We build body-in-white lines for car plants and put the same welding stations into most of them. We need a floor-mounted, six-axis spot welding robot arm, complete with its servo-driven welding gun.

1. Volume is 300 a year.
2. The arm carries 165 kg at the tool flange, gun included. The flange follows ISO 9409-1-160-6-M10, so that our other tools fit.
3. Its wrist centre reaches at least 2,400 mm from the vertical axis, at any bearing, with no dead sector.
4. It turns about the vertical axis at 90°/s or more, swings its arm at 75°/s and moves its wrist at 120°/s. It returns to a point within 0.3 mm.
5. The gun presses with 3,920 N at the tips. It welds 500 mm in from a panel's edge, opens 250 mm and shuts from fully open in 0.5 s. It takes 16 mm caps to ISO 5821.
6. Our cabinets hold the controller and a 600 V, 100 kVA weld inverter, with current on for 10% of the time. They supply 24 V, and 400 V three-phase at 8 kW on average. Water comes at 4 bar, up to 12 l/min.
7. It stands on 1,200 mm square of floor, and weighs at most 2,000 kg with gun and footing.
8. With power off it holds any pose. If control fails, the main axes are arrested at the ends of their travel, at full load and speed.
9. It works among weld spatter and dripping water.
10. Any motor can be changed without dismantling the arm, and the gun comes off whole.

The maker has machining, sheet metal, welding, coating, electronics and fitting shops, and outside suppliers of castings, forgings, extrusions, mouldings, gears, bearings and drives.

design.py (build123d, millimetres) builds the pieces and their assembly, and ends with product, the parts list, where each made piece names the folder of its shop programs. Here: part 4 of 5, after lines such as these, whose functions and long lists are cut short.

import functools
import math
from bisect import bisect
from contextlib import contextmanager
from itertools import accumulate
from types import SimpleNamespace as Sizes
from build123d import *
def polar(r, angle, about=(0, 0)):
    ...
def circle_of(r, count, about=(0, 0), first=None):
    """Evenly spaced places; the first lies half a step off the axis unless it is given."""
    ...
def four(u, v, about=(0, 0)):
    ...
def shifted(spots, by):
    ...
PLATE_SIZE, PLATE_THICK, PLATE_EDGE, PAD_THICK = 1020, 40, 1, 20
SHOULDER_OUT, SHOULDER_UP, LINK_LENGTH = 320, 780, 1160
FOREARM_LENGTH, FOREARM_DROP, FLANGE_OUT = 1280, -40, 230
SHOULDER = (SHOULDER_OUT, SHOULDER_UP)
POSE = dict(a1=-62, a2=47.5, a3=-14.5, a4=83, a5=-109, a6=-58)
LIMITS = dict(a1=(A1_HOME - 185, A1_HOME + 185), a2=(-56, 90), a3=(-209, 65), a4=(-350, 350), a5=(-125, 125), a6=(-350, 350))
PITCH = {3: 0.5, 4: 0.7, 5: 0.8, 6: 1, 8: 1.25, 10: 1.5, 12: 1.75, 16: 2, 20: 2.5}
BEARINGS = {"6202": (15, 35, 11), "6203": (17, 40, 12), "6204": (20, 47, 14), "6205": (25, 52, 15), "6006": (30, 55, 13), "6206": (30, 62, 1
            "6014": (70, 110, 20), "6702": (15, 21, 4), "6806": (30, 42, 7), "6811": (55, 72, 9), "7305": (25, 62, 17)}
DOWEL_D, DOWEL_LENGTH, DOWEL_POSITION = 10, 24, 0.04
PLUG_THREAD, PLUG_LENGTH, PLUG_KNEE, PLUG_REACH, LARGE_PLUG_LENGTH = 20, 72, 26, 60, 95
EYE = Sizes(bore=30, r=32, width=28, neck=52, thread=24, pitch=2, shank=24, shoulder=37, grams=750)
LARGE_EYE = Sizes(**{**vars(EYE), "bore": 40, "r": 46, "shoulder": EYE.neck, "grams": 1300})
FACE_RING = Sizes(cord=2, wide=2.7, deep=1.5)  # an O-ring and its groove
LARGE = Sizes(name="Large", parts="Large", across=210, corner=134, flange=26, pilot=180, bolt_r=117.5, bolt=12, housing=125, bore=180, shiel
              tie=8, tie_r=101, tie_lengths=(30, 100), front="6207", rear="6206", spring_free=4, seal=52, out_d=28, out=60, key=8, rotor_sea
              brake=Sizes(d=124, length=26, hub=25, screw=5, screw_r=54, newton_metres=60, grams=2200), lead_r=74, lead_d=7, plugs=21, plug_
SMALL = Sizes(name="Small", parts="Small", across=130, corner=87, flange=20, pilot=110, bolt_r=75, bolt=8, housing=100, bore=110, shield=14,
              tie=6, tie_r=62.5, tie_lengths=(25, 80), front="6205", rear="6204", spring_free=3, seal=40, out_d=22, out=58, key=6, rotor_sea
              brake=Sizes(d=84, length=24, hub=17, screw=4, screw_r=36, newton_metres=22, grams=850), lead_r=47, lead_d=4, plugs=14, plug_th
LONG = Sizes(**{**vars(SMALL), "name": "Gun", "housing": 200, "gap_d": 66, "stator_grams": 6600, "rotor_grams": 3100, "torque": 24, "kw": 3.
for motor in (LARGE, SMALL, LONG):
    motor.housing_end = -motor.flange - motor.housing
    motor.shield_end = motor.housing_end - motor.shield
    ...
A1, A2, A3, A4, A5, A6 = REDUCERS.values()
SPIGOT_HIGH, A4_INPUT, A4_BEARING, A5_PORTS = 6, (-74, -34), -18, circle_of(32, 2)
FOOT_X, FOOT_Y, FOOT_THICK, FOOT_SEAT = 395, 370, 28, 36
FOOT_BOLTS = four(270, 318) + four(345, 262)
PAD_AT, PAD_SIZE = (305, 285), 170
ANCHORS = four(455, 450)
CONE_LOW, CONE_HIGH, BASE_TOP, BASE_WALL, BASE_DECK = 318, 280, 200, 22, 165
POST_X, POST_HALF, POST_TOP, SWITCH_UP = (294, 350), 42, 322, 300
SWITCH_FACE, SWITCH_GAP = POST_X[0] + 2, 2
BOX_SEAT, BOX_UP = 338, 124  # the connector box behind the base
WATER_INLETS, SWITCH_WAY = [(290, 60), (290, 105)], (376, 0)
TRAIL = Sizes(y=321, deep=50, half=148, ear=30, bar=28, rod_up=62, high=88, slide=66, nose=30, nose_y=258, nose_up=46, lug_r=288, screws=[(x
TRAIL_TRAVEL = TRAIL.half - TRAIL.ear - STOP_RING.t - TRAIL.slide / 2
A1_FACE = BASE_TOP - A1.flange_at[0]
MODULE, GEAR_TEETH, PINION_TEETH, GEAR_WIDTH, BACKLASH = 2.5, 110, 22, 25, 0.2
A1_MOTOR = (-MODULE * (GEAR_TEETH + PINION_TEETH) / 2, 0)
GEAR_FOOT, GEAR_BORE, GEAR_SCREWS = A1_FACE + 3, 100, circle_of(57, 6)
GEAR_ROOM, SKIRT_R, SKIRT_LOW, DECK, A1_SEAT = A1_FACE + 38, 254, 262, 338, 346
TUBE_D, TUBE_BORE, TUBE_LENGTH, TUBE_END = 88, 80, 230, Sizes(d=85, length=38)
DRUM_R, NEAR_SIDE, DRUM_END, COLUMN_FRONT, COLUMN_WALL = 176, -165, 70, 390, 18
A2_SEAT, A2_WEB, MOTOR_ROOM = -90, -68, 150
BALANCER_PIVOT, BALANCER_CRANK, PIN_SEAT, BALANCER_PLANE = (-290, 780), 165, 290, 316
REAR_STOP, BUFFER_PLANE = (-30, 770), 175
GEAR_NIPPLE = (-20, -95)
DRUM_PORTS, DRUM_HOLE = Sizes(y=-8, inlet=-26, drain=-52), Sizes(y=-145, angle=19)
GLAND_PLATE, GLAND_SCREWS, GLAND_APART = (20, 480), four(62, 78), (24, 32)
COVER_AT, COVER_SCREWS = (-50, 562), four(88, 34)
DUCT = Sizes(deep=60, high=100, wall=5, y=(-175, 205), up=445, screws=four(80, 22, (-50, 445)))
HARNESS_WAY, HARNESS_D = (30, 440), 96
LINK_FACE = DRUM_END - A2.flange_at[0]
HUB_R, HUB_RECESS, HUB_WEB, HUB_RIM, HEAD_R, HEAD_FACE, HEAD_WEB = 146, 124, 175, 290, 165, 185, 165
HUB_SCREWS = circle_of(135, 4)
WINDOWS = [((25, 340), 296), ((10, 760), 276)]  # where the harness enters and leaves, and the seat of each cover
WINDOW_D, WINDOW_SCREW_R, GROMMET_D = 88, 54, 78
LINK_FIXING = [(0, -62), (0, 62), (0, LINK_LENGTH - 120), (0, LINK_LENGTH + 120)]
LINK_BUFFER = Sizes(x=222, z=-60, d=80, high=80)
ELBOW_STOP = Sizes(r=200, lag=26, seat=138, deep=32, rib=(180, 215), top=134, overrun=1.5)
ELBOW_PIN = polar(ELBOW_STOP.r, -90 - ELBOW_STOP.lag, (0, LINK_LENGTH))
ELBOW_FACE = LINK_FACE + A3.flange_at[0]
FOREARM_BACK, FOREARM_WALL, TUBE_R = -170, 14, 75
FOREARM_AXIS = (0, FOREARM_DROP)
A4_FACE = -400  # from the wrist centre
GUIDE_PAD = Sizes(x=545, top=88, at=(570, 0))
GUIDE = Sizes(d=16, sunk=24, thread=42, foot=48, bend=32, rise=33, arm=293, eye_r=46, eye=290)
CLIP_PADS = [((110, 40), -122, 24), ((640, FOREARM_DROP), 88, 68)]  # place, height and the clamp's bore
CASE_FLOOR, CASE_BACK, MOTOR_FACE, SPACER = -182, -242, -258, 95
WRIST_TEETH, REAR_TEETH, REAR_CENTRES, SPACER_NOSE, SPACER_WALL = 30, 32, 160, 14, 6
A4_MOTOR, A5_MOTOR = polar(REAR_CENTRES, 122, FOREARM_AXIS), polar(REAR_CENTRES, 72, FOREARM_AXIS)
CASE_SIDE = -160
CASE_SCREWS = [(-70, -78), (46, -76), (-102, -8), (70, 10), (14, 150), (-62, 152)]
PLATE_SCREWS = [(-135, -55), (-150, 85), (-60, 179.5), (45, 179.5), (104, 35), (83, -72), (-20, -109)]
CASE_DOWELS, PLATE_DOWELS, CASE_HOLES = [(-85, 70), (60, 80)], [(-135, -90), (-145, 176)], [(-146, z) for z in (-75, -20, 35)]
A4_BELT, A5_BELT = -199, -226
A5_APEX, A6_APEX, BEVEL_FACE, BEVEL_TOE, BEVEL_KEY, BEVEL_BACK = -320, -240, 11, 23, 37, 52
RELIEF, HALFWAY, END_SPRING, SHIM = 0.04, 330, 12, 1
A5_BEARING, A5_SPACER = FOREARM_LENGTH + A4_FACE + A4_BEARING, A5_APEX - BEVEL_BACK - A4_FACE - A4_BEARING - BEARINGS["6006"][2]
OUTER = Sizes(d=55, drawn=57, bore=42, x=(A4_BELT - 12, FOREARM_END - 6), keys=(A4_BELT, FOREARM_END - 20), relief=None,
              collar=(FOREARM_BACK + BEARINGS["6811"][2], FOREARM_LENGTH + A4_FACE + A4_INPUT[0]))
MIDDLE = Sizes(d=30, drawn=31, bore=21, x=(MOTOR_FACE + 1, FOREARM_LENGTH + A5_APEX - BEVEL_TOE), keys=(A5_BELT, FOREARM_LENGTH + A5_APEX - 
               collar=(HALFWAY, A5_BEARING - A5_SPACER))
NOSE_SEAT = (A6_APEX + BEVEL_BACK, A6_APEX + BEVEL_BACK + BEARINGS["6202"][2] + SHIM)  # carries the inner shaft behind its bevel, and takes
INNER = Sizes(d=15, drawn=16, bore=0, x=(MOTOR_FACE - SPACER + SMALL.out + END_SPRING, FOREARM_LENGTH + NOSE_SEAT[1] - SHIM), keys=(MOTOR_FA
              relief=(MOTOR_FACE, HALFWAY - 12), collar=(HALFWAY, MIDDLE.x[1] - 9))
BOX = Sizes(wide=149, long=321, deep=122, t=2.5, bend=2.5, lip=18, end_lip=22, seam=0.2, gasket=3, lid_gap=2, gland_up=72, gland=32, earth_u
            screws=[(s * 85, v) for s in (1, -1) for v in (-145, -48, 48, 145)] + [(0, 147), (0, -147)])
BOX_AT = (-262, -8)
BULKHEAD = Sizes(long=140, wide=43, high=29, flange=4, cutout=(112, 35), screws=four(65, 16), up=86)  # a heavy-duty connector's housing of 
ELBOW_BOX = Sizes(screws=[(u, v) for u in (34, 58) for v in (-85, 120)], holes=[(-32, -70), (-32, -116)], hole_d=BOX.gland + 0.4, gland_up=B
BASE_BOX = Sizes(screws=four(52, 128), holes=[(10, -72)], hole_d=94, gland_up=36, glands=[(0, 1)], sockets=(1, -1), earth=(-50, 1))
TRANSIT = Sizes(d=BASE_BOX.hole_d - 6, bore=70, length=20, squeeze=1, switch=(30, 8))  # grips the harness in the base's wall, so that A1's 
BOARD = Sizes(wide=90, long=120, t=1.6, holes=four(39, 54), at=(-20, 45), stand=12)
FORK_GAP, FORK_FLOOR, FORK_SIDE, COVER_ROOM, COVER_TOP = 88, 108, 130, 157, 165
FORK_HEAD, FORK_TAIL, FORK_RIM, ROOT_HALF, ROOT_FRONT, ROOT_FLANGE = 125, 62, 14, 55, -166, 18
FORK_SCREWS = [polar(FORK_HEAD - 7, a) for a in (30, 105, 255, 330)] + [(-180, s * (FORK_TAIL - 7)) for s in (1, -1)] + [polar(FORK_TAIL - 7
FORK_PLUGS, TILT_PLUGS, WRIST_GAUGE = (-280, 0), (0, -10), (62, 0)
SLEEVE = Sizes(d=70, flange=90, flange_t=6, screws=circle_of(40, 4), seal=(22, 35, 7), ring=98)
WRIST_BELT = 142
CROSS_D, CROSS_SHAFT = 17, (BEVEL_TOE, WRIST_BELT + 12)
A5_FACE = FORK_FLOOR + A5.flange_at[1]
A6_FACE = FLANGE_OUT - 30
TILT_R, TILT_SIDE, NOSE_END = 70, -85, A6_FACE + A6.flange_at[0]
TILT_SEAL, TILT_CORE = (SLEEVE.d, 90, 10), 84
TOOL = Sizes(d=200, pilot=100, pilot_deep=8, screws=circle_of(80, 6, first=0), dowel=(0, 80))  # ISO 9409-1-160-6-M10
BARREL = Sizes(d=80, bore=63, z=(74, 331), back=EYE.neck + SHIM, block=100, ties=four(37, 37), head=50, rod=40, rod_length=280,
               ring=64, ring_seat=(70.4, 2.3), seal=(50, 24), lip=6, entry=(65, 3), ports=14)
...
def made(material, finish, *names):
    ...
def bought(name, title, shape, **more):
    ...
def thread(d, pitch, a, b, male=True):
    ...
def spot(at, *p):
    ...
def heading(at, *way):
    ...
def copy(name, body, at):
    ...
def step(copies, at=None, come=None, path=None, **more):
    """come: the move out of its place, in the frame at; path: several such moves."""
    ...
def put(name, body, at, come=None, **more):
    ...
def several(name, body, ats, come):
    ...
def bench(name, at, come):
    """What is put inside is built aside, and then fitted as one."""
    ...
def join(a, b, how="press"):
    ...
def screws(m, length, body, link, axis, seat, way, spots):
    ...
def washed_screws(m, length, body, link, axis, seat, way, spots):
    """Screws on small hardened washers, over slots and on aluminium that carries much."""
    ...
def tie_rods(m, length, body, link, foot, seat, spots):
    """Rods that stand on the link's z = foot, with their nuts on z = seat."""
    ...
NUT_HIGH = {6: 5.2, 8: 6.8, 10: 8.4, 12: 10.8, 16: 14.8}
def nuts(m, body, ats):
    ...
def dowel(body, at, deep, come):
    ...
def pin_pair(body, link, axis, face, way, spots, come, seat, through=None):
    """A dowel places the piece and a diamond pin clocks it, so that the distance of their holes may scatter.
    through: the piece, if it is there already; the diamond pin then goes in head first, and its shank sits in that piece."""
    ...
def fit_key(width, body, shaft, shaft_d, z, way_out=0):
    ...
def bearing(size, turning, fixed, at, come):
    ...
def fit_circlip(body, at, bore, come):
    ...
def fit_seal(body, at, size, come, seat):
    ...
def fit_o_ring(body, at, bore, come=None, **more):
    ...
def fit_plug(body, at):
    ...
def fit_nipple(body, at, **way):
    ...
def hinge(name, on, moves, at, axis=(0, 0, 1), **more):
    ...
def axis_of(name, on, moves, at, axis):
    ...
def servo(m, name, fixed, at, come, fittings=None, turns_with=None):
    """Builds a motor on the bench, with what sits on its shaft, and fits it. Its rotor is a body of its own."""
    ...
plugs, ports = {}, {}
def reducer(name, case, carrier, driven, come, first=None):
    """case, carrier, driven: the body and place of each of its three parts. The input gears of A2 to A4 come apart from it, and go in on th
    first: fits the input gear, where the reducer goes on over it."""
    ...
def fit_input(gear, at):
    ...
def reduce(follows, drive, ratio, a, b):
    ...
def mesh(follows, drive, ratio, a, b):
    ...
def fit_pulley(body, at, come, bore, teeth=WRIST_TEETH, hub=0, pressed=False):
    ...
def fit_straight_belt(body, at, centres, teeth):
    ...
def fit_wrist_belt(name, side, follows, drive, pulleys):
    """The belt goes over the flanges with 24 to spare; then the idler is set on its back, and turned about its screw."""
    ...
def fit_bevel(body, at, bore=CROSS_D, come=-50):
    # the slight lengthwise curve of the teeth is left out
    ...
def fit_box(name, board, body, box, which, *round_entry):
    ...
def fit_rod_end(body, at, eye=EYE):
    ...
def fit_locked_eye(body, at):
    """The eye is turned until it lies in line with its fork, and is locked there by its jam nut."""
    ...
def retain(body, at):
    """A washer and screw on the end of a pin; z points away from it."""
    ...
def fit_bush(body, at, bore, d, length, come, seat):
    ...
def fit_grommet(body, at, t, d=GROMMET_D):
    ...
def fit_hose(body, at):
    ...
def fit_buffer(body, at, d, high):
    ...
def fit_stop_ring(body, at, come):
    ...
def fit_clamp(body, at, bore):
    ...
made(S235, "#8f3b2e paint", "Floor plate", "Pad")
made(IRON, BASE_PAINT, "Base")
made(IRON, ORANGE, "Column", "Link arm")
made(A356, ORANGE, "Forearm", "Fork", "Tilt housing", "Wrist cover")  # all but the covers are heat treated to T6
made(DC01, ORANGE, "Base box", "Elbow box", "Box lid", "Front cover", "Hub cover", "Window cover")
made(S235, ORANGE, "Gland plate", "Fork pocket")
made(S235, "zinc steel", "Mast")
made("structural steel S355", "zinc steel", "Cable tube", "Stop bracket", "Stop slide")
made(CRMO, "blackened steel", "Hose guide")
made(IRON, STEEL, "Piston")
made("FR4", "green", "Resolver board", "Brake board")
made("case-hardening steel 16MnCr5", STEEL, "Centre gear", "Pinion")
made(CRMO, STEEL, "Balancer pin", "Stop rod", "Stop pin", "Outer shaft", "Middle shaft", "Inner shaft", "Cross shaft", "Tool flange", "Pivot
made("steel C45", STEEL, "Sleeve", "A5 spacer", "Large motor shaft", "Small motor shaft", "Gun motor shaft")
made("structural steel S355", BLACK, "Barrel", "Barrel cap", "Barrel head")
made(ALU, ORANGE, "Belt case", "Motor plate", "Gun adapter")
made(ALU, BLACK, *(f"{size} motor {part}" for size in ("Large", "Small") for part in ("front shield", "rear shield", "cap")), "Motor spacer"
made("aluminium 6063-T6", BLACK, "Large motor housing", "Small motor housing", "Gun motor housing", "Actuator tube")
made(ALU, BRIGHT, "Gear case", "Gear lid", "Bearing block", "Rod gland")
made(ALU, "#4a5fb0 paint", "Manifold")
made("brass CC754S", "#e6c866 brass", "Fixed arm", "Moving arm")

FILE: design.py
made("copper", "copper", "Upper holder", "Lower holder", "Shank")  # hardened chromium zirconium copper
made("copper", "copper", "Bus bar", "Feed tube", "Feed collar", "Jet tube")
made("phenolic laminate", "brown plastic", "Insulating bush", "Eye bush", "Insulating plate")
made("aluminium 5052-H32", "white paint", "Spatter guard")
made("brass C260", "brass", "Guard strip")

BASE = Pos(0, 0, PLATE_THICK + PAD_THICK)
COLUMN = BASE * Rot(0, 0, POSE["a1"])
LINK = COLUMN * Pos(SHOULDER_OUT, 0, SHOULDER_UP) * Rot(0, POSE["a2"], 0)
FOREARM = LINK * Pos(0, 0, LINK_LENGTH) * Rot(0, POSE["a3"], 0)
FORK = FOREARM * Pos(FOREARM_LENGTH, 0, FOREARM_DROP) * Rot(POSE["a4"], 0, 0)
TILT = FORK * Rot(0, POSE["a5"], 0)
FLANGE = TILT * Rot(POSE["a6"], 0, 0)
GUN = FLANGE * Pos(FLANGE_OUT + GUN_OUT, 0, GUN_DROP)
JAW = GUN * Rot(0, GUN_OPEN, 0)
aimed = lambda link, y, a, b: link * Pos(a[0], y, a[1]) * Rot(0, math.degrees(math.atan2(b[0] - a[0], b[1] - a[1])), 0)
ACTUATOR_AT = aimed(GUN, 0, UPPER_EYE, OPEN_EYE) * Rot(0, 180, 0)
BALANCER = aimed(COLUMN, BALANCER_PLANE, BALANCER_PIVOT, ROD_EYE)
axis_of("a1", "base", "column", COLUMN, (0, 0, 1))
axis_of("a2", "column", "link arm", LINK, (0, 1, 0))
axis_of("a3", "link arm", "forearm", FOREARM, (0, 1, 0))
axis_of("a4", "forearm", "fork", FORK, (1, 0, 0))
axis_of("a5", "fork", "tilt housing", TILT, (0, 1, 0))
axis_of("a6", "tilt housing", "gun", FLANGE, (1, 0, 0))
motors = {}

# ---------------------------------------------------------------- base and A1
put("Floor plate", "base", Pos(0, 0, 0))
hex_name = lambda length: bought(f"Bolt M20x{length}", f"ISO4017 M20x{length}", lambda: hex_bolt(length), finish="blackened steel", **({"hosted": True} if length == PLATE_THICK else {}))
anchors = several(hex_name(PLATE_THICK), "base", [Pos(*s, PLATE_THICK) for s in ANCHORS], 60)  # bonded anchors, 170 deep in the concrete, drawn down to the floor
for turn in (Rot(0, 0, 0), Rot(0, 0, 180), Pos(0, 0, PAD_THICK) * Rot(180, 0, 0), Pos(0, 0, PAD_THICK) * Rot(0, 180, 0)):
    put("Pad", "base", Pos(0, 0, PLATE_THICK) * turn * Pos(*PAD_AT), 30 * heading(turn, 0, 0, 1)[2])
on_rod = lambda x, way: BASE * place("x", x, way, (TRAIL.y, BASE_TOP + TRAIL.rod_up))
with bench("pedestal", BASE, 60):
    pedestal = put("Base", "base", BASE)
    gear_at = COLUMN * Pos(0, 0, A1_FACE) * Rot(0, 0, 180 / GEAR_TEETH)
    case, carrier, sleeve = reducer("a1", ("base", BASE * Pos(0, 0, A1_FACE)), ("column", COLUMN * Pos(0, 0, A1_FACE)), ("a1 input", gear_at), 220)
    screws(A1.ring_m, 55, "base", BASE, "z", A1_FACE + A1.flange_at[1], 1, A1.ring)
    at = BASE * Pos(0, TRAIL.y, BASE_TOP)
    put("Stop bracket", "base", at, (0, 80, 0))
    screws(16, 35, "base", at, "z", TRAIL.bar - 17, 1, TRAIL.screws)
    stop_slide = put("Stop slide", "stop slide", at, (0, 110, 0))
    stop_rings = {s: fit_stop_ring("base", on_rod(s * (TRAIL.half - TRAIL.ear), -s), (80, 0, 0)) for s in (1, -1)}
    stop_rod = put("Stop rod", "base", on_rod(TRAIL.half, 1), 2 * TRAIL.half + 10)
    for it in stop_rings.values():
        join(it, stop_rod)
    retain("base", on_rod(-TRAIL.half, -1))
    centre_gear = put("Centre gear", "a1 input", gear_at * Pos(0, 0, GEAR_FOOT - A1_FACE), 30)
    screws(6, 35, "a1 input", gear_at, "z", GEAR_FOOT - A1_FACE + GEAR_WIDTH, 1, GEAR_SCREWS)
    join(dowel("column", COLUMN * Pos(*A1.dowel, A1_FACE), DOWEL_LENGTH / 2, 30), carrier)
    column = put("Column", "column", COLUMN, 80)  # on flange sealant
    screws(A1.hub_m, 160, "column", COLUMN, "z", A1_FACE + HUB_SEAT[A1.hub_m], -1, A1.hub)
    join(put("Cable tube", "column", COLUMN * Pos(0, 0, DECK + 2 - TUBE_LENGTH), path=[(0, 0, TUBE_LENGTH + 12), (-500, 0, 0)]), column)
    fit_seal("column", COLUMN * place("z", A1_FACE - A1.length + 12, -1), (TUBE_END.d, A1.bore, 12), 60, carrier)  # shuts the gear room below
several(hex_name(90), "base", [BASE * Pos(*s, FOOT_SEAT) for s in FOOT_BOLTS], 100)
hinge("a1 input", "column", "a1 input", gear_at)
reduce("a1 input", "a1", A1.ratio, sleeve, carrier)
at = COLUMN * place("z", A1_SEAT, -1, A1_MOTOR, 180)
motors["a1"] = servo(LARGE, "a1", "column", at, [(0, 0, -70), (420, 0, 0)], lambda rotor: put("Pinion", rotor, at * Pos(0, 0, LARGE.out - GEAR_WIDTH - 3), 50))
join(motors["a1"].driven, motors["a1"].shaft)
screws(LARGE.bolt, 45, "column", at, "z", -LARGE.flange, -1, LARGE.bolts)
mesh("a1 rotor", "a1 input", GEAR_TEETH / PINION_TEETH, motors["a1"].driven, centre_gear)
fit_nipple("column", COLUMN * Pos(*GEAR_NIPPLE, DECK + 1.1), path=[(0, 0, 260), (-500, 0, 0)])  # the old grease leaves by the plug in the reducer's flange
joints.append({"name": "a1 stop", "type": "slide", "on": "base", "moves": "stop slide", "at": spot(on_rod(0, 1)), "axis": [1, 0, 0], "range": [-TRAIL_TRAVEL, TRAIL_TRAVEL]})
with bench("dog", COLUMN, (0, 30, 0)):  # it passes the home switch at A1's zero, and is set by its thread
    put(bought("Dog", "ISO4017 M12x50", lambda: hex_bolt(50, 12), finish="zinc steel"), "column", COLUMN * place("y", SWITCH_FACE - SWITCH_GAP - 7.5, 1, (0, SWITCH_UP)))
    nuts(12, "column", [COLUMN * place("y", SKIRT_R + NUT_HIGH[12], -1, (0, SWITCH_UP))])
put(bought("Home switch", "inductive proximity switch M12x1, range 4 mm, 24 V 0.3 W", lambda: lathed(*steps((12, 0, 62))), finish="chrome", grams=30, threads=thread(12, 1, 0, 62)), "base", BASE * place("x", SWITCH_FACE, 1, (0, SWITCH_UP)), 70)
put(bought("Switch nut", "ISO4035 M12x1", lambda: nut(18, 12, 6), finish="zinc steel"), "base", BASE * place("x", POST_X[1] - 5.2, 1, (0, SWITCH_UP)), 20)
coupler = lambda: lathed((4, -40), (6.5, -40), (6.5, -24), (10, -24), (10, 0), (14, 0), (14, 12), (11, 12), (11, 42), (4, 42))
several(bought("Water coupling", "bulkhead quick coupling M20x1.5, 8 bore", coupler, material="brass C360", finish="brass", grams=170, threads=thread(20, 1.5, 0, -24)), "base", [BASE * place("x", -156, -1, s) for s in WATER_INLETS], 50)
transit = bought("Cable transit", f"split compression cable transit for a hole of {TRANSIT.d}, with a strain relief insert to suit its cables", lambda: ring(TRANSIT.bore, TRANSIT.d + TRANSIT.squeeze, -TRANSIT.length, 0),
                 material="rubber EPDM", finish="black rubber", grams=60)  # its insert and pressure plates are left off
join(put(transit, "base", BASE * BOX_ON_BASE * Pos(*BASE_BOX.holes[0]), 30), pedestal)
fit_box("Base box", "Resolver board", "base", BASE * BOX_ON_BASE, BASE_BOX, "Data socket", "keyed round panel connector X31, M32, 12 poles, 24 V")

# ---------------------------------------------------------------- column and A2
on_wall = COLUMN * place("y", NEAR_SIDE, -1, GLAND_PLATE)
put("Gland plate", "column", on_wall, 30)
screws(6, 16, "column", on_wall, "z", 6, 1, GLAND_SCREWS)
several(bought("Small gland", "cable gland M20x1.5", lambda: gland(PLUG_THREAD, 14), material="PA6", finish="black plastic", grams=18, threads=thread(PLUG_THREAD, 1.5, 0, -10)), "column", [on_wall * Pos(*s, 6) for s in four(*GLAND_APART)], 30)
on_front = COLUMN * place("x", COLUMN_FRONT, 1, COVER_AT)
put("Front cover", "column", on_front, 20)
screws(6, 12, "column", on_front, "z", BOX.t, 1, COVER_SCREWS)
put("Fork pocket", "column", COLUMN * Pos(COLUMN_FRONT, 0, DUCT.up), (40, 0, 0))
several(bought("Screw M10x20", "ISO4762 M10x20", lambda: cap_screw(10, 20), finish="blackened steel"), "column", [COLUMN * place("x", COLUMN_FRONT + DUCT.wall, 1, s) for s in DUCT.screws], 90)
fit_buffer("column", COLUMN * Pos(REAR_STOP[0], BUFFER_PLANE, REAR_STOP[1] + 30), 48, 30)
fit_nipple("column", COLUMN * on_drum(DRUM_PORTS.y, DRUM_PORTS.inlet), come=14)
fit_plug("column", COLUMN * on_drum(DRUM_PORTS.y, DRUM_PORTS.drain))
at, face = COLUMN * place("y", A2_SEAT, 1, SHOULDER, 90), COLUMN * place("y", LINK_FACE, 1, SHOULDER)
case, carrier, gear = reducer("a2", ("column", face), ("link arm", LINK * place("y", LINK_FACE)), ("a2 rotor", face * Rot(0, 0, 90)), 230)
screws(A2.ring_m, 50, "column", face, "z", A2.flange_at[1], 1, A2.ring)
motors["a2"] = servo(LARGE, "a2", "column", at, -300, lambda rotor: fit_input(gear, at))
join(gear, motors["a2"].shaft)
screws(LARGE.bolt, 45, "column", at, "z", -LARGE.flange, -1, LARGE.bolts)
reduce("a2 rotor", "a2", A2.ratio, gear, carrier)
join(dowel("link arm", LINK * place("y", LINK_FACE, 1, A2.dowel), DOWEL_LENGTH / 2, 30), carrier)
with bench("link arm", LINK, (0, 60, 0)):
    link = put("Link arm", "link arm", LINK)
    fit_buffer("link arm", LINK * place("z", LINK_BUFFER.z, -1, (LINK_BUFFER.x, BUFFER_PLANE)), LINK_BUFFER.d, LINK_BUFFER.high)
screws(A2.hub_m, 70, "link arm", LINK, "y", HUB_WEB, 1, A2.hub)
fit_nipple("link arm", LINK * place("y", HEAD_FACE, 1, LINK_FIXING[2]), come=14)
fit_plug("link arm", LINK * place("y", HEAD_FACE, 1, LINK_FIXING[3]))
at = LINK * place("y", ELBOW_STOP.seat, -1, ELBOW_PIN)
join(stop_pin := put("Stop pin", "link arm", at, 50), link)
join(fit_stop_ring("link arm", at, 30), stop_pin)
put("Hub cover", "link arm", LINK * place("y", HUB_RIM), 20)
screws(6, 12, "link arm", LINK, "y", HUB_RIM + BOX.t, 1, HUB_SCREWS)
for where, seat in WINDOWS:
    on_window = LINK * place("y", seat, 1, where)
    put("Window cover", "link arm", on_window, 20)
    screws(5, 10, "link arm", on_window, "z", BOX.t, 1, circle_of(WINDOW_SCREW_R, 4))
    fit_grommet("link arm", on_window, BOX.t)

# ---------------------------------------------------------------- counterbalance
# Filled to 120 bar with the link arm upright; with the arm level it has 160 bar (under 190 on a quick move), pulls with 30 kN and gives 4,750 N m.
# It then tilts the A2 reducer with 7,400 N m. The piston has room up to 98 degrees, when the buffer would be a third shorter.
pins = [("column", COLUMN * place("y", PIN_SEAT, 1, BALANCER_PIVOT), column), ("link arm", LINK * place("y", PIN_SEAT, 1, (-BALANCER_CRANK, 0)), link)]
for on, where, casting in pins:
    join(put("Balancer pin", on, where, 80), casting)
    screws(6, 16, on, where, "z", PIN.flange_t - 6, 1, PIN.screws)
with bench("counterbalance", BALANCER, (0, 60, 0)):
    rod_foot = BALANCER * Pos(0, 0, BALANCER_LENGTH - EYE.neck - BARREL.rod_length)
    head = put("Barrel head", "barrel", BALANCER)
    join(put(bought("Rod seal", "hydraulic rod seal and guide set 40x50x24, polyurethane", lambda: ring(BARREL.rod - 1.8, BARREL.seal[0], -BARREL.seal[1], 0), material="TPU", finish="blue plastic", grams=15),
             "barrel", BALANCER * Pos(0, 0, BARREL.z[1] + BARREL.head - BARREL.lip), -70), head)
    put(bought("Barrel ring", f"ORING {BARREL.ring}x3", lambda: o_ring(BARREL.ring), material="rubber NBR"), "barrel", BALANCER * Pos(0, 0, BARREL.z[1] - BARREL.ring_seat[1] / 2), -20)
    put("Barrel", "barrel", BALANCER, -30)
    with bench("piston", BALANCER, -480):
        put("Piston rod", "piston", rod_foot)
        put("Piston", "piston", rod_foot, -30)
        put(bought("Bonded seal", "bonded sealing washer M16, 16.7x24x1.5, steel and NBR", lambda: ring(16.7, 24, -1.5, 0), material=S235, finish="zinc steel", grams=3), "piston", rod_foot * Pos(0, 0, PISTON.seat), -25)
        screws(16, 40, "piston", rod_foot, "z", PISTON.seat - 1.5, -1, MIDDLE_OF)
        put(bought("Piston seal", "hydraulic piston seal 63x52x6, polyurethane, 400 bar", lambda: ring(PISTON.seal[0], BARREL.bore + 1.4, PISTON.seal[1] + 0.6, PISTON.seal[2] - 0.6), material="TPU", finish="blue plastic", grams=7),
            "piston", rod_foot, in_place="opened")
        for root, a, _ in PISTON.bands:
            put(bought("Guide band", "slit piston guide band 63x60x5.8, PTFE and bronze", functools.partial(ring, root, BARREL.bore - 0.06, 0.1, 5.9), material="PTFE", finish="brown plastic", grams=5, flexible=True),
                "piston", rod_foot * Pos(0, 0, a), in_place="opened")
    put("Barrel cap", "barrel", BALANCER, -30)
    tie_rods(12, 340, "barrel", BALANCER, EYE.neck + 2, BARREL.z[1] + BARREL.head, BARREL.ties)
    put(bought("Eye shim", "shim ring DIN 988 25x35, about 1, chosen so that the eye is tight with the accumulators clear of the column", lambda: ring(25, 35, -SHIM, 0), material=DC01, finish=STEEL, grams=4),
        "barrel", BALANCER * Pos(0, 0, BARREL.back), -10)
    fit_rod_end("barrel", BALANCER * Rot(0, 180, 0), LARGE_EYE)
    fit_rod_end("piston", BALANCER * Pos(0, 0, BALANCER_LENGTH), LARGE_EYE)
    for axis in "xy":
        put(bought("Accumulator", "diaphragm accumulator 0.75 l, 250 bar, nitrogen at 110 bar, M18x1.5 with sealing ring", accumulator, material=S235, finish=BLACK, grams=2800, threads=thread(18, 1.5, 0, -12)),
            "barrel", BALANCER * place(axis, BARREL.block / 2, 1, (0, OIL_PORT)), 30)
    filler = lambda: lathed((0, -9), (5, -9), (5, 0), (9, 0), (9, 8), (8, 8), (8, 14), (10, 14), (10, 36), (0, 36))
    put(bought("Filling valve", "test coupling M10x1 with check valve, sealing ring and cap, 400 bar", filler, material=S235, finish="zinc steel", grams=70, threads=thread(10, 1, 0, -9)),
        "barrel", BALANCER * place("x", -BARREL.block / 2, -1, (-BARREL.ports, OIL_PORT)), 20)
    PRESSURE_SWITCH = BALANCER * place("x", -BARREL.block / 2, -1, (BARREL.ports, OIL_PORT))
    put(bought("Pressure switch", "pressure switch M10x1 with sealing ring, 24 V, opens under 90 bar", lambda: lathed((0, -9), (5, -9), (5, 0), (12, 0), (12, 30), (8, 34), (8, 45), (0, 45)),
               material=S235, finish="zinc steel", grams=90, threads=thread(10, 1, 0, -9)), "barrel", PRESSURE_SWITCH, 20)
for on, where, _ in pins:
    retain(on, where * Pos(0, 0, BALANCER_PLANE + EYE.width / 2 + 0.2 - PIN_SEAT))
hinge("balancer swing", "column", "barrel", BALANCER, (0, 1, 0), range=[-12, 32])
lengths = [math.dist(polar(BALANCER_CRANK, 180 - a, SHOULDER), BALANCER_PIVOT) - BALANCER_LENGTH for a in (0, LIMITS["a2"][1])]
joints.append({"name": "balancer stroke", "type": "slide", "on": "barrel", "moves": "piston", "at": spot(BALANCER), "axis": heading(BALANCER, 0, 0, 1), "range": [lengths[0] - 0.5, lengths[1] + 0.5]})
loops = [{"between": ["piston", "link arm"], "at": spot(BALANCER, 0, 0, BALANCER_LENGTH), "axis": heading(BALANCER, 0, 1, 0)}]

# ---------------------------------------------------------------- A3
at, face = LINK * place("y", HEAD_FACE, -1, (0, LINK_LENGTH), -90), LINK * place("y", ELBOW_FACE, -1, (0, LINK_LENGTH))
with bench("elbow", FOREARM, (0, -90, 0)):
    forearm = put("Forearm", "forearm", FOREARM)
    join(dowel("forearm", FOREARM * place("y", ELBOW_FACE, 1, A3.dowel), DOWEL_LENGTH / 2, 30), forearm)
    case, carrier, gear = reducer("a3", ("link arm", face), ("forearm", FOREARM * place("y", ELBOW_FACE, -1)), ("a3 rotor", face * Rot(0, 0, -90)), -80)
    screws(A3.hub_m, 120, "forearm", FOREARM, "y", ELBOW_FACE - HUB_SEAT[A3.hub_m], 1, A3.hub)
screws(A3.ring_m, 75, "link arm", face, "z", ELBOW_FACE - HEAD_FACE, -1, A3.ring)
motors["a3"] = servo(LARGE, "a3", "link arm", at, -180, lambda rotor: fit_input(gear, at))
join(gear, motors["a3"].shaft)
screws(LARGE.bolt, 45, "link arm", at, "z", -LARGE.flange, -1, LARGE.bolts)
reduce("a3 rotor", "a3", A3.ratio, gear, carrier)

# ---------------------------------------------------------------- the three shafts through the forearm, and A4
LINE = FOREARM * place("x", 0, 1, FOREARM_AXIS, -90)
along = lambda x: LINE * Pos(0, 0, x)
backward = lambda x: along(x) * Rot(180, 0, 0)
face, CARRIER_FACE = FOREARM * place("x", FOREARM_LENGTH + A4_FACE, 1, FOREARM_AXIS), FOREARM_LENGTH + A4_FACE


def shaft_bearing(size, shaft, turning, fixed, x, come):
    rings = bearing(size, turning, fixed, along(x), come)
    join(rings[0], shaft)
    return rings[1]


def fit_outer_shaft(sleeve):
    """It is pressed into its rear bearing, whose inner ring stands on the anvil."""
    inner_ring, _ = bearing("6811", "a4 shaft", "forearm", along(FOREARM_BACK), -60)
    with bench("outer shaft", LINE, 1100):
        step([outer])
        fit_key(5, "a4 shaft", LINE, OUTER.d, OUTER.keys[1])
        join(fit_input(sleeve, LINE), outer)
    join(inner_ring, outer)


outer = copy("Outer shaft", "a4 shaft", LINE)
case, carrier, sleeve = reducer("a4", ("forearm", face), ("fork", FORK * place("x", A4_FACE)), ("a4 shaft", along(CARRIER_FACE)), 120, fit_outer_shaft)
screws(A4.ring_m, 30, "forearm", face, "z", A4.flange_at[1], 1, A4.ring)
reduce("a4 shaft", "a4", A4.ratio, sleeve, carrier)
pin_pair("forearm", FOREARM, "x", FOREARM_BACK, -1, CASE_DOWELS, 30, forearm)
belt_case = put("Belt case", "forearm", FOREARM, (-60, 0, 0))
screws(10, 30, "forearm", FOREARM, "x", CASE_FLOOR, -1, CASE_SCREWS)
fit_key(5, "a4 shaft", LINE, OUTER.d, OUTER.keys[0], -80)
outer_pulley = fit_pulley("a4 shaft", along(A4_BELT), -80, OUTER.d, REAR_TEETH)
with bench("middle shaft", LINE, 1250):
    middle = put("Middle shaft", "a5 shaft", LINE)
    shaft_bearing("6806", middle, "a5 shaft", "a4 shaft", HALFWAY - BEARINGS["6806"][2], -620)
    join(put("A5 spacer", "a5 shaft", along(MIDDLE.collar[1]), 120), middle, "glue")
    shaft_bearing("6006", middle, "a5 shaft", "fork", A5_BEARING, 90)
    join(put("A5 spacer", "a5 shaft", along(A5_BEARING + BEARINGS["6006"][2]), 70), middle, "glue")  # oil-tight, on retaining compound
fit_circlip("fork", along(A5_BEARING + BEARINGS["6006"][2]), BEARINGS["6006"][1], 70)
fit_seal("fork", backward(CARRIER_FACE + SPIGOT_HIGH), SPACER_SEAL, -70, carrier)
fit_key(5, "a5 shaft", LINE, MIDDLE.d, MIDDLE.keys[1])
a5_pinion = fit_bevel("a5 shaft", backward(FOREARM_LENGTH + A5_APEX), MIDDLE.d)
fit_key(5, "a5 shaft", LINE, MIDDLE.d, MIDDLE.keys[0], -50)
middle_pulley = fit_pulley("a5 shaft", along(A5_BELT), -50, MIDDLE.d, REAR_TEETH)
with bench("inner shaft", LINE, 1350):
    inner = put("Inner shaft", "a6 rotor", LINE)
    shaft_bearing("6702", inner, "a6 rotor", "a5 shaft", HALFWAY - BEARINGS["6702"][2], -640)
    shaft_bearing("6702", inner, "a6 rotor", "a5 shaft", INNER.collar[1], 190)
fit_seal("a5 shaft", backward(MIDDLE.x[1] - 1), (INNER.d, MIDDLE.bore, 3), -180, middle)
fit_key(5, "a6 rotor", LINE, INNER.d, INNER.keys[1])
a6_pinion = fit_bevel("a6 rotor", along(FOREARM_LENGTH + A6_APEX), INNER.d, 60)
shaft_bearing("6202", inner, "a6 rotor", "fork", FOREARM_LENGTH + NOSE_SEAT[0], 30)
fit_key(5, "a6 rotor", LINE, INNER.d, INNER.keys[0], -40)
hinge("a4 shaft", "forearm", "a4 shaft", along(FOREARM_BACK))
hinge("a5 shaft", "fork", "a5 shaft", along(A5_BEARING))
rear_drives = (("a4", A4_MOTOR, A4_BELT, Rot(0, 0, 0), outer_pulley), ("a5", A5_MOTOR, A5_BELT, Rot(180, 0, 0), middle_pulley))
rear_belts = {name: fit_straight_belt("forearm", FOREARM * place("x", plane, 1, FOREARM_AXIS, math.degrees(math.atan2(where[1] - FOREARM_DROP, where[0]))), REAR_CENTRES, (REAR_TEETH, REAR_TEETH))
              for name, where, plane, *_ in rear_drives}
pin_pair("forearm", FOREARM, "x", CASE_BACK, -1, PLATE_DOWELS, 30, belt_case)
put("Motor plate", "forearm", FOREARM, (-60, 0, 0))
screws(6, 20, "forearm", FOREARM, "x", MOTOR_FACE + 8, -1, PLATE_SCREWS)
for name, where, plane, turn, wheel in rear_drives:  # each belt is guided onto its pulley through the spacer's hole, and the motor drawn up with a spring balance
    at = FOREARM * place("x", MOTOR_FACE, 1, where, 90)
    motors[name] = servo(SMALL, name, "forearm", at, -100, lambda rotor: fit_pulley(rotor, at * Pos(0, 0, plane - MOTOR_FACE) * turn, 70 * heading(turn, 0, 0, 1)[2], SMALL.out_d, REAR_TEETH, 14))
    washed_screws(SMALL.bolt, 35, "forearm", at, "z", -SMALL.flange, -1, SMALL.bolts)
    couples.append({"follows": f"{name} rotor", "drive": f"{name} shaft", "between": [motors[name].driven, wheel], "belt": rear_belts[name]})
shaft_bearing("6006", middle, "a5 shaft", "forearm", MIDDLE.x[0], -50)
put("Motor spacer", "forearm", along(MOTOR_FACE), -50)


def fit_coupling(rotor):
    """Its spring keeps the inner shaft against the bearing in the fork."""
    sleeve = put(bought("Coupling", f"keyed sleeve coupling {SMALL.out_d} / {INNER.d}", coupling, material="steel C45", finish=STEEL, grams=770), rotor, LINE, 70)
    put(bought("End spring", "compression spring 1.6 x 14 x 24 free length, 9.8 N/mm, ends ground", lambda: ring(10.8, 14, -END_SPRING, 0), material="spring steel", finish=STEEL, grams=3), rotor, along(INNER.x[0]), 50)
    return sleeve


at = along(MOTOR_FACE - SPACER)
motors["a6"] = servo(SMALL, "a6", "forearm", at, -110, fit_coupling, "fork")
join(motors["a6"].driven, motors["a6"].shaft)
washed_screws(SMALL.bolt, 130, "forearm", at, "z", -SMALL.flange, -1, SMALL.bolts)
ELBOW_BOX_AT = FOREARM * place("y", CASE_SIDE, -1, BOX_AT)
fit_box("Elbow box", "Brake board", "forearm", ELBOW_BOX_AT, ELBOW_BOX)
GUIDE_AT = FOREARM * Pos(*GUIDE_PAD.at, GUIDE_PAD.top - GUIDE.sunk)
pieces["Hose guide"]["threads"] = thread(GUIDE.d, PITCH[GUIDE.d], 0, GUIDE.thread)
with bench("hose guide", GUIDE_AT, 40):
    put("Hose guide", "forearm", GUIDE_AT)
    nuts(GUIDE.d, "forearm", [GUIDE_AT * place("z", GUIDE.sunk + NUT_HIGH[GUIDE.d], -1)])
for (where, top, bore), turn in zip(CLIP_PADS, (0, 90)):
    fit_clamp("forearm", FOREARM * place("y", top, math.copysign(1, top), where, turn), bore)

# ---------------------------------------------------------------- wrist: A5 and A6
# The bevels run in ISO VG 150 gear oil: 1.3 l in the fork's root, and 0.45 l in the tilt housing, which the A6 reducer shares. Each room is two thirds full, with a plug above and below.
join(dowel("fork", FORK * place("x", A4_FACE, 1, A4.dowel), DOWEL_LENGTH / 2, 30), carrier)
fit_o_ring("fork", FORK * place("x", A4_FACE + FACE_RING.deep / 2), A4.spigot, 240)

with bench("fork", FORK, (280, 0, 0)):
    fork = put("Fork", "fork", FORK)
    put(bought("Shim", "shim ring DIN 988 25x35, about 1, chosen for the backlash", lambda: ring(25, 35, -SHIM, 0), material=DC01, finish=STEEL, grams=4), "fork", FORK * place("x", NOSE_SEAT[1]), -240)
    for s in (1, -1):
        fit_plug("fork", FORK * place("z", s * ROOT_HALF, s, FORK_PLUGS))
screws(A4.hub_m, 40, "fork", FORK, "x", A4_FACE + ROOT_FLANGE, 1, A4.hub)
with bench("hand", TILT, (260, 0, 0)):
    tilt = put("Tilt housing", "tilt housing", TILT)
    for s in (1, -1):
        fit_plug("tilt housing", TILT * place("z", s * TILT_R, s, TILT_PLUGS))
    fit_seal("tilt housing", TILT * place("y", TILT_SIDE + BEARINGS["6014"][2] + TILT_SEAL[2] + 1, -1), TILT_SEAL, 40, tilt)
    support = bearing("6014", "fork", "tilt housing", TILT * place("y", TILT_SIDE), -30)
    join(support[1], tilt)
    join(dowel("tilt housing", TILT * place("y", A5_FACE, 1, A5.dowel), DOWEL_LENGTH / 2, 60), tilt)
    face = TILT * place("x", A6_FACE)
    with bench("a6 drive", face, 150):
        case, carrier, a6_input = reducer("a6", ("tilt housing", face), ("gun", FLANGE * place("x", A6_FACE)), ("a6 input", face), None)
        fit_key(5, "a6 input", face, CROSS_D, BEVEL_KEY - A6_FACE)
        a6_wheel = fit_bevel("a6 input", TILT * place("x", 0))
    screws(A6.ring_m, 30, "tilt housing", face, "z", A6.flange_at[1], 1, A6.ring)
hinge("a6 input", "tilt housing", "a6 input", face)
reduce("a6 input", "a6", A6.ratio, a6_input, carrier)
a6_carrier, face = carrier, FORK * place("y", A5_FACE, -1)
case, carrier, a5_input = reducer("a5", ("fork", face), ("tilt housing", TILT * place("y", A5_FACE, -1)), ("a5 input", face), -110)
screws(A5.ring_m, 35, "fork", face, "z", A5.flange_at[0], -1, A5.ring)
screws(A5.hub_m, 80, "tilt housing", TILT, "y", A5_FACE - HUB_SEAT[A5.hub_m], 1, A5.hub)
fit_key(5, "a5 input", face, CROSS_D, A5_FACE - WRIST_BELT)
a5_pulley = fit_pulley("a5 input", face * Pos(0, 0, A5_FACE - WRIST_BELT), -40, CROSS_D)
hinge("a5 input", "fork", "a5 input", face)
reduce("a5 input", "a5", A5.ratio, a5_input, carrier)
crossing = {}
for name, (x, side), rolled in zip(("a5 cross", "a6 cross", "a6 transfer"), CARTRIDGES, (-POSE["a4"], POSE["a4"], -POSE["a5"])):
    at = FORK * place("y", 0, side, (x, 0))
    in_mesh = at * Rot(0, 0, rolled)
    with bench(f"{name} cartridge", at, 130):
        sleeve = put("Sleeve", "fork", at)
        fit_o_ring("fork", at * Pos(0, 0, SLEEVE.ring), round(SLEEVE.d - 2 * FACE_RING.deep), in_place="opened")
        fit_seal("fork", at * Pos(0, 0, BEVEL_BACK + BEARINGS["6203"][2] + 2), SLEEVE.seal, -30, sleeve)
        shaft = put("Cross shaft", name, in_mesh, 110)
        for z, come in ((BEVEL_BACK, -50), (FORK_FLOOR + SLEEVE.flange_t - BEARINGS["6203"][2], 60)):
            join(bearing("6203", name, "fork", at * Pos(0, 0, z), come)[0], shaft)
        for z in (BEVEL_KEY, WRIST_BELT):
            fit_key(5, name, in_mesh, CROSS_D, z)
        gear = fit_bevel(name, in_mesh)
    screws(5, 16, "fork", at, "z", FORK_FLOOR + SLEEVE.flange_t, 1, SLEEVE.screws)
    crossing[name] = Sizes(gear=gear, pulley=fit_pulley(name, in_mesh * Pos(0, 0, WRIST_BELT), 40, CROSS_D))
    hinge(name, "fork" if x else "tilt housing", name, at * Pos(0, 0, 80))
join(support[0], sleeve, "glue")  # with a retaining compound that a puller parts
fit_wrist_belt("a5 idler", 1, "a5 cross", "a5 input", [crossing["a5 cross"].pulley, a5_pulley])
mesh("a5 shaft", "a5 cross", 1, a5_pinion, crossing["a5 cross"].gear)
mesh("a6 transfer", "a6 input", -1, crossing["a6 transfer"].gear, a6_wheel)
fit_wrist_belt("a6 idler", -1, "a6 cross", "a6 transfer", [crossing["a6 cross"].pulley, crossing["a6 transfer"].pulley])
mesh("a6 rotor", "a6 cross", -1, a6_pinion, crossing["a6 cross"].gear)
for turn in (Rot(0, 0, 0), Rot(180, 0, 0)):
    put("Wrist cover", "fork", FORK * turn, (0, 50, 0))
    screws(5, 40, "fork", FORK * turn, "y", COVER_TOP - 6, 1, FORK_SCREWS)
face = FLANGE * place("x", A6_FACE)
join(dowel("gun", face * Pos(*A6.dowel), DOWEL_LENGTH / 2, 30), a6_carrier)
flange = put("Tool flange", "gun", face, 40)
screws(A6.hub_m, 30, "gun", face, "z", FLANGE_OUT - A6_FACE - TOOL.pilot_deep - 11, 1, A6.hub)

# ---------------------------------------------------------------- gun
join(dowel("gun", FLANGE * place("x", FLANGE_OUT, 1, TOOL.dowel), DOWEL_LENGTH / 2, 30), flange)
adapter = put("Gun adapter", "gun", GUN, (40, 0, 0))
screws(10, 35, "gun", GUN, "x", SIDE_PLATE.x[0] - 11, 1, shifted(TOOL.screws, (0, -GUN_DROP)))
lying = lambda y: GUN * place("y", y, -1)  # a plate's x and y are the gun's x and z, its thickness runs to -y
with bench("gun", GUN, (120, 0, 0)):
    cheeks = {-1: put("Pivot plate", "gun", lying(-CHEEK[0]))}
    put("Insulating plate", "gun", lying(-ARM_HALF), -20)
    with bench("fixed arm", GUN, (300, 0, 0)):
        fixed_arm = put("Fixed arm", "gun", GUN)
        several(bought("Insulating sleeve", "phenolic laminate tube 16 x 12.5 x 44", lambda: ring(12.5, 15.9, -ARM_HALF, ARM_HALF), material="phenolic laminate", finish="brown plastic", grams=6), "gun", [GUN * place("y", 0, 1, s) for s in ARM_BOLTS], 60)
    put("Insulating plate", "gun", lying(CHEEK[0]), -20)
    with bench("moving arm", JAW, (0, 0, -200)):
        moving_arm = put("Moving arm", "jaw", JAW)
        for s in (1, -1):
            join(put("Insulating bush", "jaw", JAW * place("y", s * ARM_HALF, s), 40), moving_arm)
    cheeks[1] = put("Pivot plate", "gun", lying(CHEEK[1]), -20)
    screws(12, 130, "gun", GUN, "y", CHEEK[1], 1, ARM_BOLTS)
    nuts(12, "gun", [GUN * place("y", -CHEEK[1], -1, s) for s in ARM_BOLTS])
    put("Pivot pin", "gun", GUN * place("y", CHEEK[1]), 130)
    retain("gun", GUN * place("y", -CHEEK[1], -1))
    hinge("jaw", "gun", "jaw", JAW, (0, 1, 0), range=[-GUN_OPEN - 0.5, 0.5])
    tips = []
    for on, link_at, way, arm in (("gun", GUN, 1, fixed_arm), ("jaw", JAW, -1, moving_arm)):
        at, tip = link_at * place("x", 0, 1, (0, way * HOLDER_UP), -way * 90), link_at * place("z", 0, way, (THROAT, 0))
        with bench(f"{on} holder", at, 100):
            holder = put("Upper holder" if way > 0 else "Lower holder", on, at)
            with bench(f"{on} feed tube", at, 260):
                feed_tube = put("Feed tube", on, at)
                join(put("Feed collar", on, at, -20), feed_tube, "solder")
            join(put("Jet tube", on, tip, -30), feed_tube, "solder")
            for z, s in zip(HOLDER_X, (-1, 1)):
                put(bought("Screw plug", "brass socket plug M20, with thread sealant", screw_plug, material="brass C360", finish="brass", grams=18, threads=thread(20, 2.5, 0, -8)), on, at * place("z", z, s), 20)
        screws(10, 40, on, link_at, "y", 21, 1, [(x, way * (HOLDER_UP + CLAMP_UP)) for x in CLAMP_BOLTS])
        join(holder, arm, "clamp")
        shank = put("Shank", on, tip, -190)
        cap = lambda: lathed((0, 0), (3, 0), (CAP.d / 2, 4, 5), (CAP.d / 2, CAP.length), (CAP.socket / 2, CAP.length), ((CAP.socket - CAP.taper * CAP.deep) / 2, CAP.length - CAP.deep), (0, CAP.length - CAP.deep - 3))
        tips.append(put(bought("Electrode cap", "electrode cap ISO 5821 B0-16-23, chromium zirconium copper", cap, material="copper", finish="copper", grams=27), on, tip, -20))
        join(shank, holder)
        join(tips[-1], shank)
        ports[f"{on} cap"] = tip * Pos(0, 0, FEED.jet_end - 2)
        ports[on] = [fit_hose(on, at * place("y", -way * HOLDER_D / 2, -way, (0, z))) for z in WATER_PORTS]
    with bench("actuator", ACTUATOR_AT, (-150, 0, 0)):
        at = ACTUATOR_AT
        block = put("Bearing block", "actuator", at)
        title = f"ball screw 32 x {SCREW_LEAD} with threaded-nose nut, 45 kN"
        spindle = [copy(bought("Ball screw", title, ball_screw, material=CRMO, finish=STEEL, grams=1750, threads=thread(25, 1.5, GEAR_CASE_Z + 16, GEAR_CASE_Z - 2)), "gun screw", at),
                   copy(bought("Ball nut", title, ball_nut, material=CRMO, finish=STEEL, grams=950, threads=thread(NUT_NOSE.d, NUT_NOSE.pitch, ACTUATOR.nut[0], ACTUATOR.nut[0] - NUT_NOSE.length)), "push rod", at)]
        step(spindle, at, (0, 0, -170))
        for k in (2, 1):
            rings = bearing("7305", "gun screw", "actuator", at * Pos(0, 0, GEAR_CASE_Z - k * BEARINGS["7305"][2]), 110)
            join(rings[0], spindle[0])
        put(bought("Lock nut", "lock nut KMK 5 with locking screw, M25x1.5", lambda: ring(25, 38, 0, 9), material="steel C45", finish="blackened steel", grams=35, threads=thread(25, 1.5, 0, 9, False)), "gun screw", at * Pos(0, 0, GEAR_CASE_Z), 70)
        put("Gear case", "actuator", at, 80)
        screws(8, 30, "actuator", at, "z", GEAR_FLOOR - 9, 1, BLOCK_SCREWS)
        fit_key(5, "gun screw", at, 20, GUN_BELT, 50)
        join(big_pulley := fit_pulley("gun screw", at * Pos(0, 0, GUN_BELT), 50, 20, GUN_TEETH[1], pressed=True), spindle[0])
        motor_at = at * place("z", GEAR_CASE_Z, 1, GUN_MOTOR, 90)
        motors["gun"] = servo(LONG, "gun", "actuator", motor_at, -90, lambda rotor: fit_pulley(rotor, motor_at * Pos(0, 0, GUN_BELT - GEAR_CASE_Z), 60, SMALL.out_d, GUN_TEETH[0], 14))
        washed_screws(SMALL.bolt, 35, "actuator", motor_at, "z", -SMALL.flange, -1, SMALL.bolts)
        band = fit_straight_belt("actuator", at * place("z", GUN_BELT, 1, (0, 0), math.degrees(math.atan2(GUN_MOTOR[1], GUN_MOTOR[0]))), GUN_CENTRES, GUN_TEETH[::-1])
        couples.append({"follows": "gun rotor", "drive": "gun screw", "between": [motors["gun"].driven, big_pulley], "belt": band})
        put("Gear lid", "actuator", at, 20)
        screws(6, 25, "actuator", at, "z", -EYE.neck - 10, 1, LID_SCREWS)
        eyes = [(fit_locked_eye("actuator", at), "actuator", at)]
        put("Push rod", "push rod", at, -160)
        put("Actuator tube", "actuator", at, -320)
        rod_gland = put("Rod gland", "actuator", at, -110)
        fit_bush("actuator", at * Pos(0, 0, ACTUATOR.gland + 1), ACTUATOR.rod, ACTUATOR.rod + 5, 40, -110, rod_gland)
        tie_rods(8, 270, "actuator", at, ACTUATOR.block + 13, ACTUATOR.gland, ACTUATOR.ties)
        at = at * Pos(0, 0, -ACTUATOR_LENGTH) * Rot(0, 180, 0)
        for eye, on, at in eyes + [(fit_locked_eye("push rod", at), "push rod", at)]:
            for s in (1, -1):
                join(put("Eye bush", on, at * place("y", s * EYE.width / 2, s), 20), eye)
    for on, link_at, eye in (("gun", GUN, UPPER_EYE), ("jaw", JAW, LOWER_EYE)):
        put("Eye pin", on, link_at * place("y", FORK_HALF, 1, eye), 90)
        retain(on, link_at * place("y", -FORK_HALF, -1, eye))
    side_plates = {}
    for y, s in ((SIDE_PLATE.y, 1), (-CHEEK[1], -1)):
        side_plates[s] = put("Side plate", "gun", lying(y), -s * 20)
        pin_pair("gun", GUN, "y", s * CHEEK[1], s, SIDE_PLATE.front_dowels, 36, cheeks[s], side_plates[s])
        washed_screws(12, 45, "gun", GUN, "y", s * SIDE_PLATE.y, s, SIDE_PLATE.front)
    put(bought("Transformer", "inverter welding transformer with rectifier and thermostat, 100 kVA, 600 V to 12.5 V, water-cooled", transformer, finish="grey paint", grams=23000), "gun", GUN, (-60, 0, 0))
    screws(10, 40, "gun", GUN, "y", TRANSFORMER.y[1] - 22, -1, SIDE_PLATE.transformer)
    GUN_CLAMP = GUN * place("y", TRANSFORMER.y[0] + 10, -1, TRANSFORMER.clamp, 90)
    fit_clamp("gun", GUN_CLAMP, 36)
    (inlet, FLOW_SWITCH), high = (GUN * place("z", TRANSFORMER.z[1], 1, s) for s in TRANSFORMER.water), TRANSFORMER.switch
    put(bought("Flow switch", "in-line flow switch M10x1, 24 V, opens under 3 l/min", lambda: lathed((3, -8), (5, -8), (5, 0), (11, 0), (11, high), (5, high), (5, high - 10), (3, high - 10)),
               material="brass C360", finish=BLACK, grams=110, threads=thread(10, 1, 0, -8) + thread(10, 1, high, high - 10, False)), "gun", FLOW_SWITCH, 14)
    ports["transformer"] = [fit_hose("gun", mouth) for mouth in (inlet, FLOW_SWITCH * Pos(0, 0, high))]
    for z in (BUS.upper, BUS.lower):
        put("Bus bar", "gun", lying(BUS.y) * Pos(0, z), 20)
        screws(10, 30, "gun", GUN, "y", BUS.y - BUS.t, -1, [(x, z) for x in BUS.screws[:2]])
    screws(10, 30, "gun", GUN, "y", BUS.y - BUS.t, -1, [(x, BUS.upper) for x in BUS.screws[2:]])
    shunt = "laminated copper shunt 600 mm2 with pressed ends"
    put(bought("Shunt head", shunt, lambda: shunt_lug(True), material="copper", finish="copper", grams=330), "gun", lying(BUS.y + 16) * Pos(BUS_PAD[0], BUS.lower), (60, 0, 0))
    screws(10, 30, "gun", GUN, "y", BUS.y - BUS.t, -1, [(x, BUS.lower) for x in BUS.screws[2:]])
    put(bought("Shunt foot", shunt + ", moving end", lambda: shunt_lug(False), material="copper", finish="copper", grams=330), "jaw", JAW * place("y", BUS.y, -1, SHUNT_PAD), 20)
    screws(10, 30, "jaw", JAW, "y", BUS.y - 16, -1, shifted(LUG_SCREWS, SHUNT_PAD))
    put("Spatter guard", "gun", GUN * place("x", GUARD.x), 20)
    put("Guard strip", "gun", GUN * place("x", GUARD.x + GUARD.t), 20)
    screws(6, 16, "gun", GUN, "x", GUARD.x + 2 * GUARD.t, 1, GUARD.screws)
    put("Mast", "gun", lying(-SIDE_PLATE.y), 20)
    screws(8, 25, "gun", GUN, "y", -SIDE_PLATE.y - MAST.t, -1, MAST.screws)
    at = lying(-SIDE_PLATE.y - MAST.t)
    put("Manifold", "gun", at, 20)
    screws(8, 60, "gun", at, "z", MANIFOLD.deep, 1, MAST.holes)
    ports["manifold"] = [fit_hose("gun", at * place(axis, face, way, s)) for axis, face, way, _, spots in MANIFOLD_PORTS for s in spots]
for s in (1, -1):
    pin_pair("gun", GUN, "y", s * CHEEK[1], s, SIDE_PLATE.rear_dowels, 36, adapter, side_plates[s])
    washed_screws(12, 45, "gun", GUN, "y", s * SIDE_PLATE.y, s, SIDE_PLATE.rear)
hinge("actuator swing", "gun", "actuator", ACTUATOR_AT, (0, 1, 0), range=[-12, 1])
joints.append({"name": "gun", "type": "slide", "on": "actuator", "moves": "push rod", "at": spot(ACTUATOR_AT, 0, 0, ACTUATOR.gland), "axis": heading(ACTUATOR_AT, 0, 0, -1), "range": [0, round(GUN_STROKE, 2)]})
hinge("gun screw", "actuator", "gun screw", ACTUATOR_AT * Pos(0, 0, GEAR_CASE_Z))
reduce("gun screw", "gun", 360 / SCREW_LEAD, *spindle)
loops.append({"between": ["push rod", "jaw"], "at": spot(ACTUATOR_AT, 0, 0, -ACTUATOR_LENGTH), "axis": heading(GUN, 0, 1, 0)})


# ================================================================ cables and hoses
# The controller, its seven servo drives and the weld inverter stand in a cabinet of their own; their cables end at the base box.
# It fuses each rail; its two-channel stop circuit, with the gate of the cell's fence, opens the drives' contactors, drops the brake rail and blocks the weld.
# Each motor and the transformer are earthed by a core of their cable, each box by a stud of its own. Currents in brackets last two seconds at most.
# The control supply is backed by the cabinet's battery, so the turns are counted until the brakes hold; a switch that opens stops the robot and the weld.
# Rail                source                 socket  cable                           to
# 400 V, 19 A (47)    drives 1 to 3          X30     motor cables, 4 x 2.5 mm2       power plugs of A1, A2, A3
# 400 V, 7 A (17)     drives 4 to 6          X30     arm harness, 12 x 1.5 mm2       brake board, then the power plugs of A4, A5, A6
# 400 V, 8 A (12)     drive 7                X30     motor cable, 4 x 2.5 mm2        power plug of the gun's motor
# 24 V, 6 A           brake output           X30     a pair in each motor cable      seven brakes; those of the wrist by the brake board
# 24 V, 0.3 A, bus    control supply         X31     data cable                      resolver board
# 7 V, 10 kHz         resolver board         -       signal cables, grey harness     seven resolvers and thermistors
# 24 V, 15 mA         resolver board         -       switch cables                   home switch of A1, pressure switch of the counterbalance
# 600 V, 170 A        weld inverter          X40     weld cable, 3 x 16 mm2          transformer, at 10% duty
# 24 V, 15 mA         weld inverter          X40     two pairs in the weld cable     the transformer's thermostat, and from its terminals the flow switch
# water, 10 l/min     plant, 4 bar           -       two hoses                       manifold, then both holders and the transformer
cables = []
POWER, SIGNAL, HOSE, DARK, GREY, YELLOW = 12, 9, 10, "black rubber", "#62666a plastic", "#e8d226 plastic"
# diameter, finish and place in the bundle
STRANDS = {"weld": (22, "#2b2725 rubber", 0, 0), "arm power": (18, DARK, 20.5, 0), "arm signal": (16, GREY, -19.5, 0), "flow": (12, YELLOW, 9, 17), "return": (12, YELLOW, -7, 18),
           "a3 power": (POWER, DARK, 8, -16), "a3 signal": (SIGNAL, DARK, -6, -15), "gun power": (POWER, DARK, 21, -16), "gun signal": (SIGNAL, DARK, -18, -14),
           "a1 power": (POWER, DARK, 23, 18), "a1 signal": (SIGNAL, DARK, -21, 17), "a2 power": (POWER, DARK, 0, -29), "a2 signal": (SIGNAL, DARK, 1, 29), "pressure": (5, DARK, -13, -24)}


def course(body, at, *points):
    """points: x, y, z and the direction there, in the frame at."""
    return [(body, Vector(spot(at, *p[:3])), Vector(heading(at, *p[3:])).normalized()) for p in points]


def into(body, at):
    return course(body, at, (0, 0, 0, 0, 0, -1))


def out_of(body, at):
    return course(body, at, (0, 0, 0, 0, 0, 1))


def beside(path, across, u, v=0):
    """The same course for one strand of a bundle that doesn't twist; across: where u points at its start."""
    side, laid_out = Vector(across), []
    for body, at, way in path:
        if laid_out:
            side -= (way + laid_out[-1][2]) * (side.dot(way) / (1 + way.dot(laid_out[-1][2])))
        side = (side - way * side.dot(way)).normalized()
        laid_out.append((body, at + side * u + way.cross(side) * v, way))
    return laid_out


def cable(d, finish, *paths):
    cables.append({"d": d, "finish": finish, "through": [[body, [round(v, 2) for v in at], [round(v, 4) for v in way]] for path in paths for body, at, way in path]})


BASE_BOX_AT = BASE * BOX_ON_BASE
sockets = [course("base", BASE_BOX_AT, (0, side * (BOX.long / 2 - deep), up, 0, -side, 0)) for side, deep, up in ((1, 6, BULKHEAD.up), (1, 10, BASE_BOX.gland_up), (-1, 6, BULKHEAD.up))]
from_board = lambda body, box, u, v: course(body, box, (BOARD.at[0] + u, BOARD.at[1] + v, BOX.t + BOARD.stand + BOARD.t + 10, 0, 0, 1))
to_board = lambda body, box, u, v: [(body, at, -way) for body, at, way in from_board(body, box, u, v)]
hole_x, hole_z = on_base(BASE_BOX.holes)[0]
(low_x, low_z), (high_x, high_z) = (at for at, _ in WINDOWS)
TRUNK = (course("base", BASE, (hole_x, BOX_SEAT, hole_z, 0, -1, 0), (hole_x - 2, 300, hole_z - 3, -0.1, -1, -0.15), (32, 190, 55, -0.35, -1, -0.55), (0, 85, 27, 0, -1, 0), (0, 0, 112, 0, 0, 1))
         + course("column", COLUMN, (0, 0, 230, 0, 0, 1), (0, 0, 342, 0, 0, 1), (HARNESS_WAY[0], 115, HARNESS_WAY[1], 0.25, 1, 0), (150, 290, 440, 0.75, 0.65, 0.1), (310, 400, 620, 0.25, 0.25, 1))
         + course("link arm", LINK, (0, 430, 70, -0.25, 0, 1), (low_x - 4, 400, low_z - 70, 0.05, -0.45, 0.9), (low_x, 290, low_z, 0, -1, 0), (low_x, 208, low_z + 82, 0, 0, 1),
                  (high_x, 194, high_z - 82, 0, 0, 1), (high_x, 276, high_z, 0, 1, 0)))
IN_COLUMN = 7
# The gun's lines hang in a loop of 1,700 from the link arm's window to the forearm's clamp
DRESS = (course("link arm", COLUMN, (770, 375, 1160, -0.3, 0.1, -1), (1000, 410, 925, 0.7, 0, -0.7))
         + course("forearm", COLUMN, (1310, 330, 630, 1, -0.45, 0))
         + course("forearm", FOREARM, (640, 134, FOREARM_DROP - 14, 0, 0, 1), (640, 134, FOREARM_DROP + 14, 0, 0, 1), (780, 160, 95, 1, 0.1, 0.3), (875, 120, 215, 0, -0.6, 0.8), (855, 20, 260, 0, -1, 0), (855, -12, 260, 0, -1, 0)))
# They slide in the guide's eye, and 2,000 hang free under the wrist: the cables, tied together, as far as the transformer's plug, the hoses as far as the clamp beside it.
# With the gun on, the controller keeps A4, A6 and their sum within 180 degrees either way, and the gun clear of the forearm; the wrist then takes up 1,900 at most.
CABLE_LOOP = (course("forearm", GUN, (-495, -50, 440, 0, 1, -0.35)) + course("fork", GUN, (-520, 170, 190, -0.25, 0.25, -1)) + course("tilt housing", GUN, (-585, 165, -130, -0.35, -0.25, -1))
              + course("gun", GUN, (-790, -40, -470, -0.45, -0.5, -0.75), (-780, -140, -622, 0.85, -0.4, -0.25), (-520, -175, -520, 1, 0, 0.5)))
HOSE_LOOP = (course("forearm", GUN, (-505, -65, 405, 0, 1, -0.55)) + course("fork", GUN, (-550, 130, 170, -0.25, 0.3, -1)) + course("tilt housing", GUN, (-605, 125, -140, -0.25, -0.25, -1))
             + course("gun", GUN, (-680, -25, -460, 0, -0.55, -0.85), (-545, -150, -612, 0.9, -0.4, -0.1), (-315, -225, -500, 0.55, -0.1, 0.85)))
strand = lambda name, path=TRUNK: beside(path, (1, 0, 0), *STRANDS[name][2:])
clamped = lambda u, v: course("gun", GUN, *((TRANSFORMER.clamp[0] + u, TRANSFORMER.y[0] - 20 + v, TRANSFORMER.clamp[1] + w, 0, 0, 1) for w in (-14, 14)))


def lay(name, *paths):
    cable(*STRANDS[name][:2], *paths)
